Workshops that run small air tools and test rigs often need to join two hoses that both end in a plug, either to lengthen a line or to change its direction. They need a double quick coupler: one hand-sized piece with a plug-in socket at each end. A user pushes a plug home with one hand and it stays locked, sealed and free to swivel. One simple hand movement frees it again, without tools. Each end works by itself and shuts off when its hose is out.

The coupler carries compressed air in damp, oily surroundings. It is trade equipment of middle price. The maker is a turned-parts shop that assembles by hand at a bench; it will pay for small press tools but not for moulds.

It must take the European DN 5 miniature plug, which enters 14 mm. The plug has a 9 mm shank, a tip of 6.2 mm diameter and 3.9 mm length, a 45° cone up to a 0.4 mm ridge, then a groove with 45° flanks, and a 5 mm passage. These sizes are provisional until sample plugs are measured.

| Item | Target or limit |
|---|---|
| Yearly volume | 20,000 |
| Length; width | at most 75 mm; 22 mm |
| Mass | at most 100 g |
| Working pressure | 35 bar; nothing yields at 140 bar |
| Hose pull held at 35 bar | 200 N |
| Side push at a mouth | 200 N |
| Push to connect, no pressure | at most 40 N |
| Hand force to release | at most 15 N |
| Air passage, both hoses in | at least 15 mm² everywhere |
| Temperature | −10 to +80 °C |
| Leakage | no bubbles under water at 6 bar |
| Release knocked part-way | locks again by itself, up to 35 bar |

# The design

**What pulls on it**

The hose pull isn't the whole load. At 35 bar the plug's 6.2 mm tip adds 3.5 N/mm² × 30.2 mm² = 106 N, so the lock sees 306 N. I size it for 330 N. The side push acts at the mouth, furthest from whatever holds the socket.

**One body, two screwed-in sockets**

The obvious layout is two complete sockets on a double nipple. One end of my coupler, from mouth to middle, needs 33.5 mm. A separate tail thread of 5.5 mm would make that 39 mm, or 78 mm for the pair, which is over the limit. So both sockets share one body and one valve chamber, and the coupler is 67 mm long.

I also consider two halves, each with its barrel turned in one piece and joined by a single thread in the middle. That saves a joint, but the washer behind the locking balls has an 11.1 mm bore and must rest against a step on an 11.92 mm barrel. It can only go on from the barrel's tail. Separate barrels therefore screw into the body, M11 x 0.75, engaged over 5.5 mm.

Mass rules out a plain thick bar. A solid brass hexagon at the size limits, 19 mm across flats and 75 mm long, weighs about 200 g. I take 17 mm hexagon bar, neck it to 14 mm at both ends and bore it through. On the bench the coupler lies on a flat, with its 16 mm sleeves 0.5 mm clear.

**Locking without touching the sleeve**

A common ball lock has radial holes and one sleeve spring, and the user draws the sleeve back to connect. That takes a second hand. I put three 2 mm balls in lengthwise slots instead. The entering plug drives them back 1.15 mm against a thrust washer and its spring, then up a 60° ramp into the room behind the sleeve's locking land. When the plug's ridge has passed, the washer pushes the balls forward again, into the groove and under the land. The bore lets the plug go 1 mm past its locked place, because the balls drop only after about 0.8 mm.

The land is a 12 mm cylinder, so a ball pressing straight outward can't push the sleeve open. Seated balls stand 0.53 to 0.6 mm into the 9.05 mm bore. Each slot narrows towards the bore, so a ball can't fall in.

With only the washer's spring, nothing would hold the sleeve forward while the washer moves back. A light keeper spring round the first does that, with 0.7 N. For release, the sleeve picks up the washer after 0.3 mm and stops on the body's cone after 3.6 mm. Its 13.6 mm recess is then over the balls.

The sleeve spring has 0.8 mm wire and 3.5 active coils, which gives 0.62 N/mm. Compressed 13.3 mm at rest it gives 8.2 N, more than the valve spring's 6.2 N, so without pressure a sleeve let go half-way can drive the plug home. At full stroke it gives 10.2 N and the keeper 1.0 N.

**Valves and the way through**

Each end has a poppet whose tubular nose is pushed by the plug. One spring between the two poppets shuts both. Two springs would need a pierced wall across the chamber. The single spring gives 0.72 N/mm × 5.4 mm = 3.9 N with both valves shut.

A 7 x 1 O-ring sits in a 0.85 mm deep pocket in the barrel's tail, squeezed 15% against a ledge in the body. It seals the screwed joint and is also the valve seat. The poppet's cone stops on the edge of the barrel's bore, so metal carries the pressure thrust. A second O-ring, 6 x 1, seals the plug's tip with 20% squeeze. The tip is 0.55 mm past that ring's middle when it meets the poppet, so the seal is made before the valve opens.

The locked plug lifts the poppet 1.6 mm. The gap at its 40° cone is 1.6 × sin 40° = 1.03 mm wide on a mean diameter of 5.5 mm, or 17.8 mm². Air leaves the nose by a cross port. The close guide bore would cover much of that port, so I cut a 7.5 mm gallery into the bore there.

**Materials and making**

Body, barrels, sleeves and poppets are free-cutting brass, C360. It turns quickly and stands damp air bare. At 20,000 a year, turning from bar needs no moulds. The body is sawn from hexagon bar and one program machines either end. The barrels also go on a mill for ball slots and spanner flats. The sleeve is knurled while the bar is still solid, because its finished skirt is only 0.55 mm thick. The washer is blanked from C260 strip. Springs and retaining rings are stainless 301 wire. The 420 stainless balls and the NBR O-rings are bought in stock sizes; NBR suits oily air and the temperature range.

**Putting it together**

The plug's O-ring is folded into the barrel, and the balls are set in grease. The sleeve goes on from the mouth and the retaining ring snaps in ahead of it, before any spring presses. From the tail follow keeper spring, washer, sleeve spring, seat O-ring and poppet. The socket is screwed down on the ledge with 1.5 N m and thread locker, using the flats that show when the sleeve is drawn back. Then the valve spring drops in from the other end, and the second socket closes the coupler.

**Check against the brief**

- Volume: the processes suit 20,000 a year. The middle price is not costed.
- Size: met, 67 mm long and 19.2 mm across corners.
- Mass: met, 82 g.
- Pressure: met by the walls, by calculation. The thinnest is 0.45 mm, round the seat pocket: 14 MPa × 9.1 / (2 × 0.45) = 142 MPa at 140 bar, against a yield of about 310 MPa. Missed at the lock: with a plug in, 140 bar puts 14 × 30.2 = 423 N on the balls, which dent the brass land. So small a contact would mark hardened steel too, so the buyer must say before production whether dents may stay there, if a test at 140 bar shows that the plug holds and the sleeve still slides; if not, the lock must change.
- Hose pull: to be tested. The slotted barrel has 23 mm² left, so 330 N gives 14 MPa. Each ball presses the land with about 110 N, and I expect dents about 0.3 mm across in the brass.
- Swivel: to be tested at 35 bar. The plug is round and nothing keys it, but it must turn against the balls under its 106 N thrust.
- Side push: to be tested. The barrel is strong enough, as 200 N × 18.5 mm on its thread root gives about 43 MPa, but its tail must also stay tight on the ledge.
- Push to connect: to be tested. I estimate 20 N with greased balls; dry ones can wedge.
- Release force: to be tested without pressure. The springs take 11.2 N at full stroke, which leaves 15 − 11.2 = 3.8 N for working the catch that guards against knocks. Missed at 35 bar: the balls press the land with 106 N, which at a friction of 0.1 adds 11 N to about 9 N of spring. That leaves 15 − 11 = 4 N for the springs, too little to drive a plug home against the valve spring's 6.2 N, so the buyer must say before production whether 15 N must also hold under pressure; if so, the lock must change.
- Passage: met in normal flow, 17.8 mm² at the valve seat with the plug locked; missed when an open hose narrows it, as told below.
- Temperature: to be tested, mainly for the O-rings.
- Leakage: to be tested on every coupler.
- Release knocked part-way: missed. After 0.5 mm the balls reach the sleeve's 22° ramp. At 35 bar the plug's 106 N can push the sleeve back with up to 106 × tan 22° = 43 N, against about 9 N of spring. The sleeve can then go on to free the hose. At 6 bar it may stay on the ramp. A longer land or stronger springs would cost stroke or hand force, so each sleeve needs a catch, one more part at each end, that shuts by itself, stops a knocked sleeve within 0.5 − 0.3 / 2 = 0.35 mm, while the whole of each ball's dent is still under the land, and opens only when pressed by the fingers, in the same hand movement that draws the sleeve. It isn't in the model that follows, and production waits until a knocked sleeve is shown to stay locked at 35 bar.

Other trade-offs remain. The two nested springs have so little room that their diameters must be gauged to ±0.1 mm. An open hose that puts over 2 bar across the inlet poppet pushes it further in and throttles the flow until the flow falls. It can go in 4 mm, where its guide fills the barrel's bore and leaves less than 15 mm², so before production each poppet needs its own stop in the body; in the model that follows, only the other poppet stops it. The ledge reaches only 0.1 mm past the middle of the seat O-ring, so sudden venting needs a test. The plug's O-ring has to be fitted by hand. Groove and seal positions wait for measured plugs. The model that follows still has the lock as it is, without the changes it may need, and groove and seal positions not yet taken from measured plugs.

design.py (build123d, millimetres) builds the pieces and their assembly, and ends with product, the parts list, where each made piece names the folder of its shop programs. Its other words: bodies: what moves as one, the first standing still; joins: how the copies of a body hold; joints: a tree, each at 0 in the pose drawn; after: joints that move first; flexible: thin and springy; stops: copies that meet at the end of a range; followers: pushed along until they touch; springs: their two ends; order: each copy with the way it comes from, and how far; show: about six seconds of the product at work; slack: loose by nature, but captive; yearly: how many are made in a year; spec: the ratings, loads, sizes and flows of such a product; turn: leaves its place by turning.

FILE: design.py
"""Double quick coupler, DN 5: two push-to-connect ball-lock sockets with shut-off valves on one brass hexagon."""
from math import atan, degrees, pi, radians, sin, tan

from build123d import *


# Every piece has its axis along z. A size that ends in _AT is measured from the coupler's middle.
MOUTH_AT = 33.5
BREAK = 0.15  # broken edges

# Socket for the European DN 5 plug, with a 9 mm shank and a 5 mm passage; it locks 14 mm deep. The rest of its profile is an estimate:
# a 6.2 tip with a 0.3 chamfer, a 45 degree cone, a 0.4 ridge at the shank's diameter, and a groove with 45 degree flanks
SHANK_D, TIP_D, TIP_L, PASSAGE, PLUG_DEPTH = 9, 6.2, 3.9, 5, 14
OVERTRAVEL = 1  # room for the plug to go on past its locked place; the balls drop behind its ridge after 0.8
SHANK_BORE, TIP_BORE = SHANK_D + 0.05, TIP_D + 0.1
TIP_AT = MOUTH_AT - PLUG_DEPTH
THROAT_AT = TIP_AT + TIP_L - OVERTRAVEL + (TIP_BORE - TIP_D) / 2  # foot of the cone that stops the plug
FUNNEL_AT = THROAT_AT + (SHANK_BORE - TIP_BORE) / 2

# Body
HEX_AF, CORNER_D = 17, 19.2
CONE_AT, CONE_ANGLE = 14, 35
NECK_D, NECK_FILLET = 14, 0.4
NECK_AT, WELL_D, WELL_AT = 17.8, 13.1, 15  # the neck ends under the sleeve, in a well for the sleeve's spring; its rim seats the keeper
THREAD_D, PITCH = 11, 0.75  # ISO M11 x 0.75, cut through into an undercut; it is stronger than the hollow barrel
UNDERCUT_D, UNDERCUT_W = 11.2, 1.5
LEDGE_AT, LEDGE_BORE, LEDGE_T, CHAMBER_D = 8, 7.8, 0.3, 9.4  # the barrel is screwed down on this ledge
CORE_D = THREAD_D - PITCH
CHAMBER_AT = LEDGE_AT - LEDGE_T - (CHAMBER_D - LEDGE_BORE) / 2
CORNER_AT = CONE_AT - (CORNER_D - NECK_D) / 2 * tan(radians(CONE_ANGLE))

# O-rings. The plug squeezes the one round its tip by 20%; it has nothing to seal while the socket is empty.
# The other is caged between the barrel's pocket and the ledge, which squeeze it by 15%: it seals that joint, and is the valve's seat.
CORD, ORING_BORE, SEAT_BORE = 1, 6, 7
GLAND_D, GLAND_W, GLAND_LIP = 7.8, 1.2, 0.2
POCKET_D, POCKET_H = 9.1, 0.85
ORING_AT = THROAT_AT - GLAND_LIP - GLAND_W / 2

# Retaining ring
RING_R, RING_WIRE, RING_AT = 6, 1, 31.8
RING_GAP, RING_CLOCK = 17, 26
RING_GROOVE_W = 1.1

# Balls. The entering plug drives them back along their slots against the thrust washer, and up a ramp behind the sleeve's land.
# When its ridge has passed, the washer snaps them forward under the land again. Balls, slots, land and O-rings are greased.
BALL_D, BALL_AT, BALL_CLOCK = 2, 26.1, 8
BALLS, BALL_R, BALL_SEAT_R = 3, 4.93, 5  # centres of a seated ball and of its slot's round floor, from the axis
SLOT_W, SLOT_RUN, SLOT_ANGLE = 2.1, 1.15, 60
WASHER_D, WASHER_BORE, WASHER_T = 12.8, 11.1, 0.5

# Barrel: z = 0 at the tail, which bears on the ledge
BARREL_D, NOSE_CHAMFER = 11.92, 0.35
WAIST_D, WAIST_AT = 10.92, 25.2  # on the waist the washer reaches below the balls' tops; it rests against the step
PILOT_D, THREAD_FROM, THREAD_TO = 10, 1, 8.3
FLATS_AF, FLATS_W, FLATS_AT = 11, 2.5, 29.5  # for a thin spanner, with the sleeve drawn back
GALLERY_D, GALLERY_FROM, GALLERY_TO = 7.5, 1.5, 5  # the open poppet's port lets its air out into this recess
GALLERY_FLANK = (GALLERY_D - TIP_BORE) / 2
BARREL_L = MOUTH_AT - LEDGE_AT

# Sleeve: z = 0 at its rear face
SLEEVE_AT, SLEEVE_L, SLEEVE_D = 17.5, 14, 16
BAND_D, BAND_L, BAND_FLANK = 15.4, 3.2, 0.3  # smooth band between the two diamond knurls
TEETH, KNURL_ROWS, KNURL_HELIX = 48, 5, 30  # diamond knurl, 1 mm pitch
KNURL_VALLEY, KNURL_TRIM = 0.15, 0.1  # flat between the ridges; what the diamonds lose at root and tip
END_D, BEVEL_L, FRONT_ROUND = 15, 1, 0.6
SKIRT_BORE, RING_SEAT_ANGLE = 14.3, 60
LAND_BORE, LAND_FROM, LAND_TO, LAND_CHAMFER = 12, 8.2, 9.1, 0.2  # the chamfer behind the land guides the balls down
RECESS_D, RECESS_TO, RAMP_ANGLE = 13.6, 13.4, 22  # the flat ramp lets the sleeve's spring wedge the balls home, without pressure
BAND_FROM, BAND_TO = (SLEEVE_L - BAND_L) / 2, (SLEEVE_L + BAND_L) / 2
RAMP_TO = LAND_TO + (RECESS_D - LAND_BORE) / 2 / tan(radians(RAMP_ANGLE))
LIP_TO = RING_AT - SLEEVE_AT - RING_WIRE / 2 / sin(radians(RING_SEAT_ANGLE))
RING_SEAT_D = LAND_BORE + 2 * (SLEEVE_L - LIP_TO) * tan(radians(RING_SEAT_ANGLE))
STROKE = SLEEVE_AT - CONE_AT
SKIRT_L = LAND_FROM - LAND_CHAMFER
SHOULDER_AT, WASHER_AT = SLEEVE_AT + SKIRT_L, WAIST_AT - WASHER_T

# A ball that the plug's ridge has lifted: how far it has risen, and how far back it has gone
BALL_RISE = (SHANK_BORE + BALL_D) / 2 - BALL_R
BALL_RUN = SLOT_RUN + (BALL_R + BALL_RISE - BALL_SEAT_R) / tan(radians(SLOT_ANGLE))
PATH_R, PATH_ANGLE = (BALL_RUN ** 2 + BALL_RISE ** 2) / 2 / BALL_RISE, 2 * degrees(atan(BALL_RISE / BALL_RUN))  # its way there, as one arc

# Poppet: z = 0 where its cone, after squeezing the seat by 12%, stops on the edge of the barrel's bore.
# The plug's tip is 0.55 past the middle of its O-ring when it meets the poppet, before the cone leaves the seat.
LIFT, TRAVEL = 1.6, 2.8  # with the plug locked; until the spigots of both poppets meet
HEAD_D, HEAD_T, HEAD_ANGLE, SPIGOT_D = 7.6, 1.8, 40, 4.7
STEM_D, GUIDE_FROM, GUIDE_ANGLE = 3.4, 4.6, 35
PORT_D, PORT_Z, PASSAGE_FROM = 4.2, 5, 5.5
SHUT_AT = LEDGE_AT + POCKET_H
NOSE_L, TAIL_L = TIP_AT + LIFT - SHUT_AT, SHUT_AT - TRAVEL
RIM_Z, STEM_FROM = ((TIP_BORE - d) / 2 / tan(radians(HEAD_ANGLE)) for d in (HEAD_D, STEM_D))
STEM_TO = GUIDE_FROM - (TIP_D - STEM_D) / 2 / tan(radians(GUIDE_ANGLE))
SPRING_AT = SHUT_AT - HEAD_T

# Springs. The sleeve spring returns balls and sleeve through the washer. It is stronger than the valve's, so that a sleeve let go
# half-way can drive the plug home again, without pressure. The light keeper round it holds the sleeve forward while the balls push the washer back.
# Both are gauged to 0.1 either way on their diameter; well and skirt leave them room to widen as they close.
SLEEVE_SPRING = dict(wire=0.8, outer=12.65, active_coils=3.5, free_length=23, fitted_length=WASHER_AT - WELL_AT)
KEEPER_SPRING = dict(wire=0.5, outer=14, active_coils=2.5, free_length=15.5, fitted_length=SHOULDER_AT - NECK_AT)
VALVE_SPRING = dict(wire=0.6, outer=6.2, active_coils=9, free_length=19.5, fitted_length=2 * SPRING_AT)

UP = (Align.CENTER, Align.CENTER, Align.MIN)


def section(*corners):
    """Half section of a turned shape, from its corners as (diameter, z)."""
    return Polygon(*[(d / 2, z) for d, z in corners], align=None)


def make_body():
    with BuildPart() as body:
        with BuildSketch():
            RegularPolygon(HEX_AF / 2, 6, major_radius=False)
        extrude(amount=NECK_AT)
        with BuildSketch(Plane.XZ) as turned:
            section((0, 0), (CORNER_D, 0), (CORNER_D, CORNER_AT), (NECK_D, CONE_AT), (NECK_D, NECK_AT - BREAK), (NECK_D - 2 * BREAK, NECK_AT), (0, NECK_AT))
            fillet(turned.vertices().sort_by_distance((NECK_D / 2, CONE_AT))[0], NECK_FILLET)
        revolve(axis=Axis.Z, mode=Mode.INTERSECT)
        # Valve chamber, ledge, undercut, thread and spring well
        with BuildSketch(Plane.XZ):
            section((0, 0), (CHAMBER_D, 0), (CHAMBER_D, CHAMBER_AT), (LEDGE_BORE, LEDGE_AT - LEDGE_T), (LEDGE_BORE, LEDGE_AT),
                    (UNDERCUT_D, LEDGE_AT), (UNDERCUT_D, LEDGE_AT + UNDERCUT_W), (THREAD_D, LEDGE_AT + UNDERCUT_W), (THREAD_D, WELL_AT),
                    (WELL_D, WELL_AT), (WELL_D, NECK_AT), (0, NECK_AT))
        revolve(axis=Axis.Z, mode=Mode.SUBTRACT)
        mirror(about=Plane.XY)
    return body.part


def ball_slot():
    """Its round floor keeps the ball from falling into the bore; its rear end is a ramp."""
    with BuildPart() as slot:
        with BuildSketch(Plane.XZ):
            top = BALL_SEAT_R + BALL_D
            Polygon((BALL_SEAT_R, 0), (BALL_SEAT_R, -SLOT_RUN), (top, -SLOT_RUN - BALL_D / tan(radians(SLOT_ANGLE))), (top, 0), align=None)
        extrude(amount=(SLOT_W - BALL_D) / 2, both=True)
        offset(amount=BALL_D / 2)
    return slot.part


def make_barrel():
    waist = WAIST_AT - LEDGE_AT
    with BuildPart() as barrel:
        with BuildSketch(Plane.XZ):
            section((POCKET_D, 0), (PILOT_D, 0), (PILOT_D, THREAD_FROM - PITCH / 2), (THREAD_D, THREAD_FROM), (THREAD_D, THREAD_TO), (WAIST_D, THREAD_TO),
                    (WAIST_D, waist), (BARREL_D - 2 * BREAK, waist), (BARREL_D, waist + BREAK),
                    (BARREL_D, BARREL_L - NOSE_CHAMFER), (BARREL_D - 2 * NOSE_CHAMFER, BARREL_L),
                    (SHANK_BORE + 2 * BREAK, BARREL_L), (SHANK_BORE, BARREL_L - BREAK), (SHANK_BORE, FUNNEL_AT - LEDGE_AT),
                    (TIP_BORE, THROAT_AT - LEDGE_AT), (TIP_BORE, GALLERY_TO), (GALLERY_D, GALLERY_TO - GALLERY_FLANK),
                    (GALLERY_D, GALLERY_FROM + GALLERY_FLANK), (TIP_BORE, GALLERY_FROM), (TIP_BORE, POCKET_H), (POCKET_D, POCKET_H))
            with Locations((RING_R + (RING_GROOVE_W - RING_WIRE) / 2, RING_AT - LEDGE_AT)):
                Circle(RING_GROOVE_W / 2, mode=Mode.SUBTRACT)
        revolve(axis=Axis.Z)
        with Locations((0, 0, ORING_AT - LEDGE_AT)):  # O-ring groove
            Cylinder(GLAND_D / 2, GLAND_W, mode=Mode.SUBTRACT)
        with Locations((0, 0, BALL_AT - LEDGE_AT)), PolarLocations(0, BALLS):
            add(ball_slot(), mode=Mode.SUBTRACT)
        with Locations((0, 0, FLATS_AT - LEDGE_AT)), PolarLocations(FLATS_AF / 2, 2, start_angle=90):
            Box(BARREL_D - FLATS_AF, BARREL_D, FLATS_W, align=(Align.MIN, Align.CENTER, Align.CENTER), mode=Mode.SUBTRACT)
    return barrel.part


def knurl_pitch():
    """The diamonds of one pitch of both bands. Each is the crossing of two ridges of opposite hand."""
    pitch = pi * BAND_D / TEETH
    row, foot = pitch / 2 / tan(radians(KNURL_HELIX)), pitch - KNURL_VALLEY
    bands = ((BEVEL_L, BAND_FROM - BAND_FLANK), (BAND_TO + BAND_FLANK, SLEEVE_L - BEVEL_L))
    with BuildPart() as diamond:
        for helix, mode in ((KNURL_HELIX, Mode.ADD), (-KNURL_HELIX, Mode.INTERSECT)):
            with BuildSketch(Plane.XY.rotated((helix, 0, 0))):
                section((BAND_D - KNURL_TRIM, -foot / 2), (SLEEVE_D + KNURL_TRIM, 0), (BAND_D - KNURL_TRIM, foot / 2))
            extrude(amount=2 * pitch, both=True, mode=mode)
    with BuildPart() as knurl:
        with Locations(*[Pos(Z=(start + end) / 2 + (k - KNURL_ROWS // 2) * row) * Rot(Z=k % 2 * 180 / TEETH)
                         for start, end in bands for k in range(KNURL_ROWS)]):
            add(diamond.part)
        with BuildSketch(Plane.XZ):
            for start, end in bands:
                section((SLEEVE_D, start), (SLEEVE_D, end), (2 * BAND_D - SLEEVE_D, end + 2 * BAND_FLANK), (2 * BAND_D - SLEEVE_D, start - 2 * BAND_FLANK))
        revolve(axis=Axis.Z, mode=Mode.INTERSECT)
    return knurl.part


def make_sleeve():
    root = BEVEL_L * (BAND_D - END_D) / (SLEEVE_D - END_D)
    with BuildPart() as sleeve:
        with BuildSketch(Plane.XZ) as outside:
            section((0, 0), (END_D, 0), (BAND_D, root), (BAND_D, SLEEVE_L - root), (END_D, SLEEVE_L), (0, SLEEVE_L))
            fillet(outside.vertices().sort_by_distance((END_D / 2, SLEEVE_L))[0], FRONT_ROUND)
        revolve(axis=Axis.Z)
        # Skirt over neck and spring, shoulder for the washer, locking land, ramp, ball recess and the lip that meets the ring
        with BuildSketch(Plane.XZ):
            section((0, 0), (SKIRT_BORE, 0), (SKIRT_BORE, SKIRT_L), (LAND_BORE + 2 * LAND_CHAMFER, SKIRT_L),
                    (LAND_BORE, LAND_FROM), (LAND_BORE, LAND_TO), (RECESS_D, RAMP_TO), (RECESS_D, RECESS_TO),
                    (LAND_BORE, RECESS_TO), (LAND_BORE, LIP_TO), (RING_SEAT_D, SLEEVE_L), (0, SLEEVE_L))
        revolve(axis=Axis.Z, mode=Mode.SUBTRACT)
        with PolarLocations(0, TEETH):
            add(knurl_pitch())
    return sleeve.part


def make_poppet():
    with BuildPart() as poppet:
        with BuildSketch(Plane.XZ):  # spigot, head, stem and drilled guide
            section((0, -TAIL_L), (SPIGOT_D - 2 * NOSE_CHAMFER, -TAIL_L), (SPIGOT_D, NOSE_CHAMFER - TAIL_L), (SPIGOT_D, -HEAD_T),
                    (HEAD_D, -HEAD_T), (HEAD_D, RIM_Z), (STEM_D, STEM_FROM), (STEM_D, STEM_TO), (TIP_D, GUIDE_FROM),
                    (TIP_D, NOSE_L - BREAK), (TIP_D - 2 * BREAK, NOSE_L), (PASSAGE, NOSE_L),
                    (PASSAGE, PASSAGE_FROM), (0, PASSAGE_FROM - PASSAGE / 2 / tan(radians(59))))
        revolve(axis=Axis.Z)
        with Locations((0, 0, PORT_Z)):  # the port stays inside the barrel, clear of both O-rings
            Cylinder(PORT_D / 2, HEAD_D, rotation=(90, 0, 0), mode=Mode.SUBTRACT)
    return poppet.part


def make_thrust_washer():
    with BuildPart() as washer:
        Cylinder(WASHER_D / 2, WASHER_T, align=UP)
        Hole(WASHER_BORE / 2)
    return washer.part


def make_retaining_ring():
    with BuildPart() as ring:
        with BuildSketch(Plane.XZ.rotated((0, 0, RING_GAP / 2))), Locations((RING_R, 0)):
            Circle(RING_WIRE / 2)
        revolve(axis=Axis.Z, revolution_arc=360 - RING_GAP)
    return ring.part


def coil(spring):
    with BuildPart() as room:
        Cylinder(spring["outer"] / 2, spring["fitted_length"], align=UP)
        Hole(spring["outer"] / 2 - spring["wire"])
    return room.part


def make_sleeve_spring():
    return coil(SLEEVE_SPRING)


def make_keeper_spring():
    return coil(KEEPER_SPRING)


def make_valve_spring():  # one spring shuts both poppets
    return coil(VALVE_SPRING)


def torus(bore):  # an O-ring is drawn before it is squeezed
    with BuildPart() as o_ring:
        Torus((bore + CORD) / 2, CORD / 2)
    return o_ring.part


def make_o_ring():
    return torus(ORING_BORE)


def make_seat_o_ring():
    return torus(SEAT_BORE)


def make_ball():
    with BuildPart() as ball:
        Sphere(BALL_D / 2)
    return ball.part


# The coupler lies on a flat. Each end has its z outward and its x level; end 1 is on the left.
AXIS_Z = HEX_AF / 2
WAYS = {1: -1, 2: 1}
ENDS = {n: Plane((0, 0, AXIS_Z), x_dir=(0, -way, 0), z_dir=(way, 0, 0)).location for n, way in WAYS.items()}
BALL_SEATS = {BALLS * (n - 1) + k + 1: (n, end * Rot(Z=BALL_CLOCK + k * 360 / BALLS) * Pos(BALL_R, 0, BALL_AT) * Rot(Y=90))
              for n, end in ENDS.items() for k in range(BALLS)}

if __name__ == "__main__":
    barrel, sleeve, poppet, washer = make_barrel(), make_sleeve(), make_poppet(), make_thrust_washer()
    ring, spring, keeper = make_retaining_ring(), make_sleeve_spring(), make_keeper_spring()
    o_ring, seat_o_ring, ball = make_o_ring(), make_seat_o_ring(), make_ball()
    assembly = Compound(children=[
        ENDS[2] * make_body(),  # Body-1
        ENDS[2] * Pos(Z=-SPRING_AT) * make_valve_spring(),  # Valve spring-1
        *[end * Pos(Z=SHUT_AT) * poppet for end in ENDS.values()],  # Poppet
        *[end * Pos(Z=LEDGE_AT + POCKET_H / 2) * seat_o_ring for end in ENDS.values()],  # Seat O-ring
        *[end * Pos(Z=LEDGE_AT) * Rot(Z=BALL_CLOCK) * barrel for end in ENDS.values()],  # Barrel
        *[end * Pos(Z=ORING_AT) * o_ring for end in ENDS.values()],  # O-ring
        *[seat * ball for _, seat in BALL_SEATS.values()],  # Ball
        *[end * Pos(Z=WASHER_AT) * washer for end in ENDS.values()],  # Thrust washer
        *[end * Pos(Z=WELL_AT) * spring for end in ENDS.values()],  # Sleeve spring
        *[end * Pos(Z=NECK_AT) * keeper for end in ENDS.values()],  # Keeper spring
        *[end * Pos(Z=SLEEVE_AT) * sleeve for end in ENDS.values()],  # Sleeve
        *[end * Pos(Z=RING_AT) * Rot(Z=180 + RING_CLOCK) * ring for end in ENDS.values()],  # Retaining ring
    ])


def on_axis(n, at):
    return [WAYS[n] * at, 0, AXIS_Z]


def thread(male, start, end):
    return {"male": male, "d": THREAD_D, "pitch": PITCH, "from": [0, 0, start], "to": [0, 0, end]}


def build_socket(n):
    front, rear = ({"from": [way, 0, 0], "travel": 30} for way in (WAYS[n], -WAYS[n]))
    return {"group": f"socket {n}", "steps": [
        {"put": [f"Barrel-{n}"]}, {"put": [f"O-ring-{n}"], **front},
        *[{"put": [f"Ball-{b}"], "from": seat.z_axis.direction, "travel": 5} for b, (m, seat) in BALL_SEATS.items() if m == n],
        {"put": [f"Sleeve-{n}"], **front},
        {"put": [f"Retaining ring-{n}"], "in_place": "opened"},  # pushed over a cone, with the sleeve slid back
        *[{"put": [f"{piece}-{n}"], **rear} for piece in ("Keeper spring", "Thrust washer", "Sleeve spring", "Seat O-ring", "Poppet")]]}


def work(seconds, sleeve=0, pushed=0, rise=0, lift=0):
    move = {f"{joint} {n}": value for n in ENDS for joint, value in (("release", sleeve), ("valve", lift))}
    return {"move": move | {f"ball {b}.{joint}": value for b in BALL_SEATS for joint, value in (("turn", pushed * PATH_ANGLE), ("slide", rise))}, "seconds": seconds}


BRASS = {"material": "brass C360", "finish": "brass"}
WIRE = {"material": "stainless spring steel 301", "finish": "stainless steel"}
NBR = {"material": "rubber NBR", "finish": "black rubber"}
product = {
    "name": "Double quick coupler DN 5",
    "yearly": 20000,
    "pieces": {
        "Body": {"folder": "body", **BRASS, "threads": [thread(False, way * WELL_AT, way * (LEDGE_AT + UNDERCUT_W)) for way in WAYS.values()]},
        "Barrel": {"folder": "barrel", **BRASS, "threads": [thread(True, THREAD_TO, THREAD_FROM)]},
        "Sleeve": {"folder": "sleeve", **BRASS},
        "Poppet": {"folder": "poppet", **BRASS},
        "Thrust washer": {"folder": "thrust_washer", "material": "brass C260", "finish": "brass"},
        "Retaining ring": {"folder": "retaining_ring", **WIRE, "flexible": True},
        "Sleeve spring": {"folder": "sleeve_spring", **WIRE},
        "Keeper spring": {"folder": "keeper_spring", **WIRE},
        "Valve spring": {"folder": "valve_spring", **WIRE},
        "O-ring": {"bought": f"ORING {ORING_BORE}x{CORD}", **NBR},
        "Seat O-ring": {"bought": f"ORING {SEAT_BORE}x{CORD}", **NBR},
        "Ball": {"bought": f"BALL {BALL_D}", "material": "stainless steel 420", "finish": "stainless steel"},
    },
    "bodies": {"frame": ["Body-1"],
               **{f"sleeve {n}": [f"Sleeve-{n}", f"Keeper spring-{n}"] for n in ENDS},
               **{f"washer {n}": [f"Thrust washer-{n}", f"Sleeve spring-{n}"] for n in ENDS},
               **{f"poppet {n}": [f"Poppet-{n}"] for n in ENDS},
               **{f"ball {b}": [f"Ball-{b}"] for b in BALL_SEATS}},
    "joins": [*[[f"Retaining ring-{n}", f"Barrel-{n}", "snap"] for n in ENDS],
              *[[f"Barrel-{n}", "Body-1", "glue"] for n in ENDS]],  # screwed home with 1.5 N m, and secured with anaerobic thread locker
    "joints": [
        *[{"name": f"release {n}", "type": "slide", "on": "frame", "moves": f"sleeve {n}", "at": on_axis(n, BALL_AT),
           "axis": [-way, 0, 0], "range": [0, STROKE]} for n, way in WAYS.items()],
        *[{"name": f"yield {n}", "type": "slide", "on": "frame", "moves": f"washer {n}", "at": on_axis(n, WASHER_AT),
           "axis": [-way, 0, 0], "range": [0, STROKE - SHOULDER_AT + WAIST_AT]} for n, way in WAYS.items()],
        *[{"name": f"valve {n}", "type": "slide", "on": "frame", "moves": f"poppet {n}", "at": on_axis(n, SHUT_AT),
           "axis": [-way, 0, 0], "range": [0, 2 * TRAVEL]} for n, way in WAYS.items()],
        *[{"name": f"ball {b}", "type": "turn-slide", "on": "frame", "moves": f"ball {b}", "at": (seat * Pos(Z=PATH_R)).position,
           "axis": seat.z_axis.direction, "about": -seat.y_axis.direction, "range": {"slide": [0, BALL_RISE], "turn": [0, PATH_ANGLE]},
           "after": {f"release {n}": STROKE}, "slack": True} for b, (n, seat) in BALL_SEATS.items()],
    ],

    "stops": [{"joint": f"{joint} {n}", "at": at, "between": pair} for n in ENDS for joint, at, pair in (
        ("release", 0, [f"Sleeve-{n}", f"Retaining ring-{n}"]), ("release", STROKE, [f"Sleeve-{n}", "Body-1"]),
        ("yield", 0, [f"Thrust washer-{n}", f"Barrel-{n}"]),
        ("valve", 0, [f"Poppet-{n}", f"Barrel-{n}"]), ("valve", 2 * TRAVEL, ["Poppet-1", "Poppet-2"]))],
    "followers": [{"joint": f"yield {n}", "between": [f"Thrust washer-{n}", f"Sleeve-{n}", *[f"Ball-{b}" for b, (m, _) in BALL_SEATS.items() if m == n]], "toward": -1} for n in ENDS],

    "springs": [
        *[{"copy": f"Sleeve spring-{n}", "from": ["frame", on_axis(n, WELL_AT)], "to": [f"washer {n}", on_axis(n, WASHER_AT)]} for n in ENDS],
        *[{"copy": f"Keeper spring-{n}", "from": ["frame", on_axis(n, NECK_AT)], "to": [f"sleeve {n}", on_axis(n, SHOULDER_AT)]} for n in ENDS],
        {"copy": "Valve spring-1", "from": ["poppet 1", on_axis(1, SPRING_AT)], "to": ["poppet 2", on_axis(2, SPRING_AT)]},
    ],
    "order": [{"put": ["Body-1"]}, build_socket(1), {"put": ["@socket 1"], "from": [-1, 0, 0], "travel": 30},
              {"put": ["Valve spring-1"], "from": [1, 0, 0], "travel": 30},
              build_socket(2), {"put": ["@socket 2"], "from": [1, 0, 0], "travel": 30}],
    "show": [work(1.5, pushed=1, lift=LIFT), work(0.5, pushed=0.75, lift=LIFT + OVERTRAVEL), work(0.3, lift=LIFT), work(1, lift=LIFT),
             work(1, sleeve=STROKE, lift=LIFT), work(0.4, sleeve=STROKE, rise=BALL_RISE, lift=LIFT / 2), work(0.4, sleeve=STROKE), work(0.9)],
    "spec": {
        "size": [2 * MOUTH_AT, CORNER_D, HEX_AF], "grams": 82,
        # Rated pressure; a hand's pull on a hose with the plug's thrust at that pressure; a hand's push across the mouth
        "loads": [{"in": "Body-1", "bar": 35}, {"on": "Barrel-1", "newtons": 330, "way": [-1, 0, 0]},
                  {"on": "Barrel-2", "newtons": 200, "way": [0, 0, -1], "at": on_axis(2, MOUTH_AT)}],
        "flows": [{"of": "air", "bar": 35, "in": on_axis(1, TIP_AT - 1), "out": on_axis(2, TIP_AT - 1), "bore": 4.7,
                   "open": {f"valve {n}": LIFT for n in ENDS}, "shut": {f"valve {n}": 0 for n in ENDS}}],
    },
}
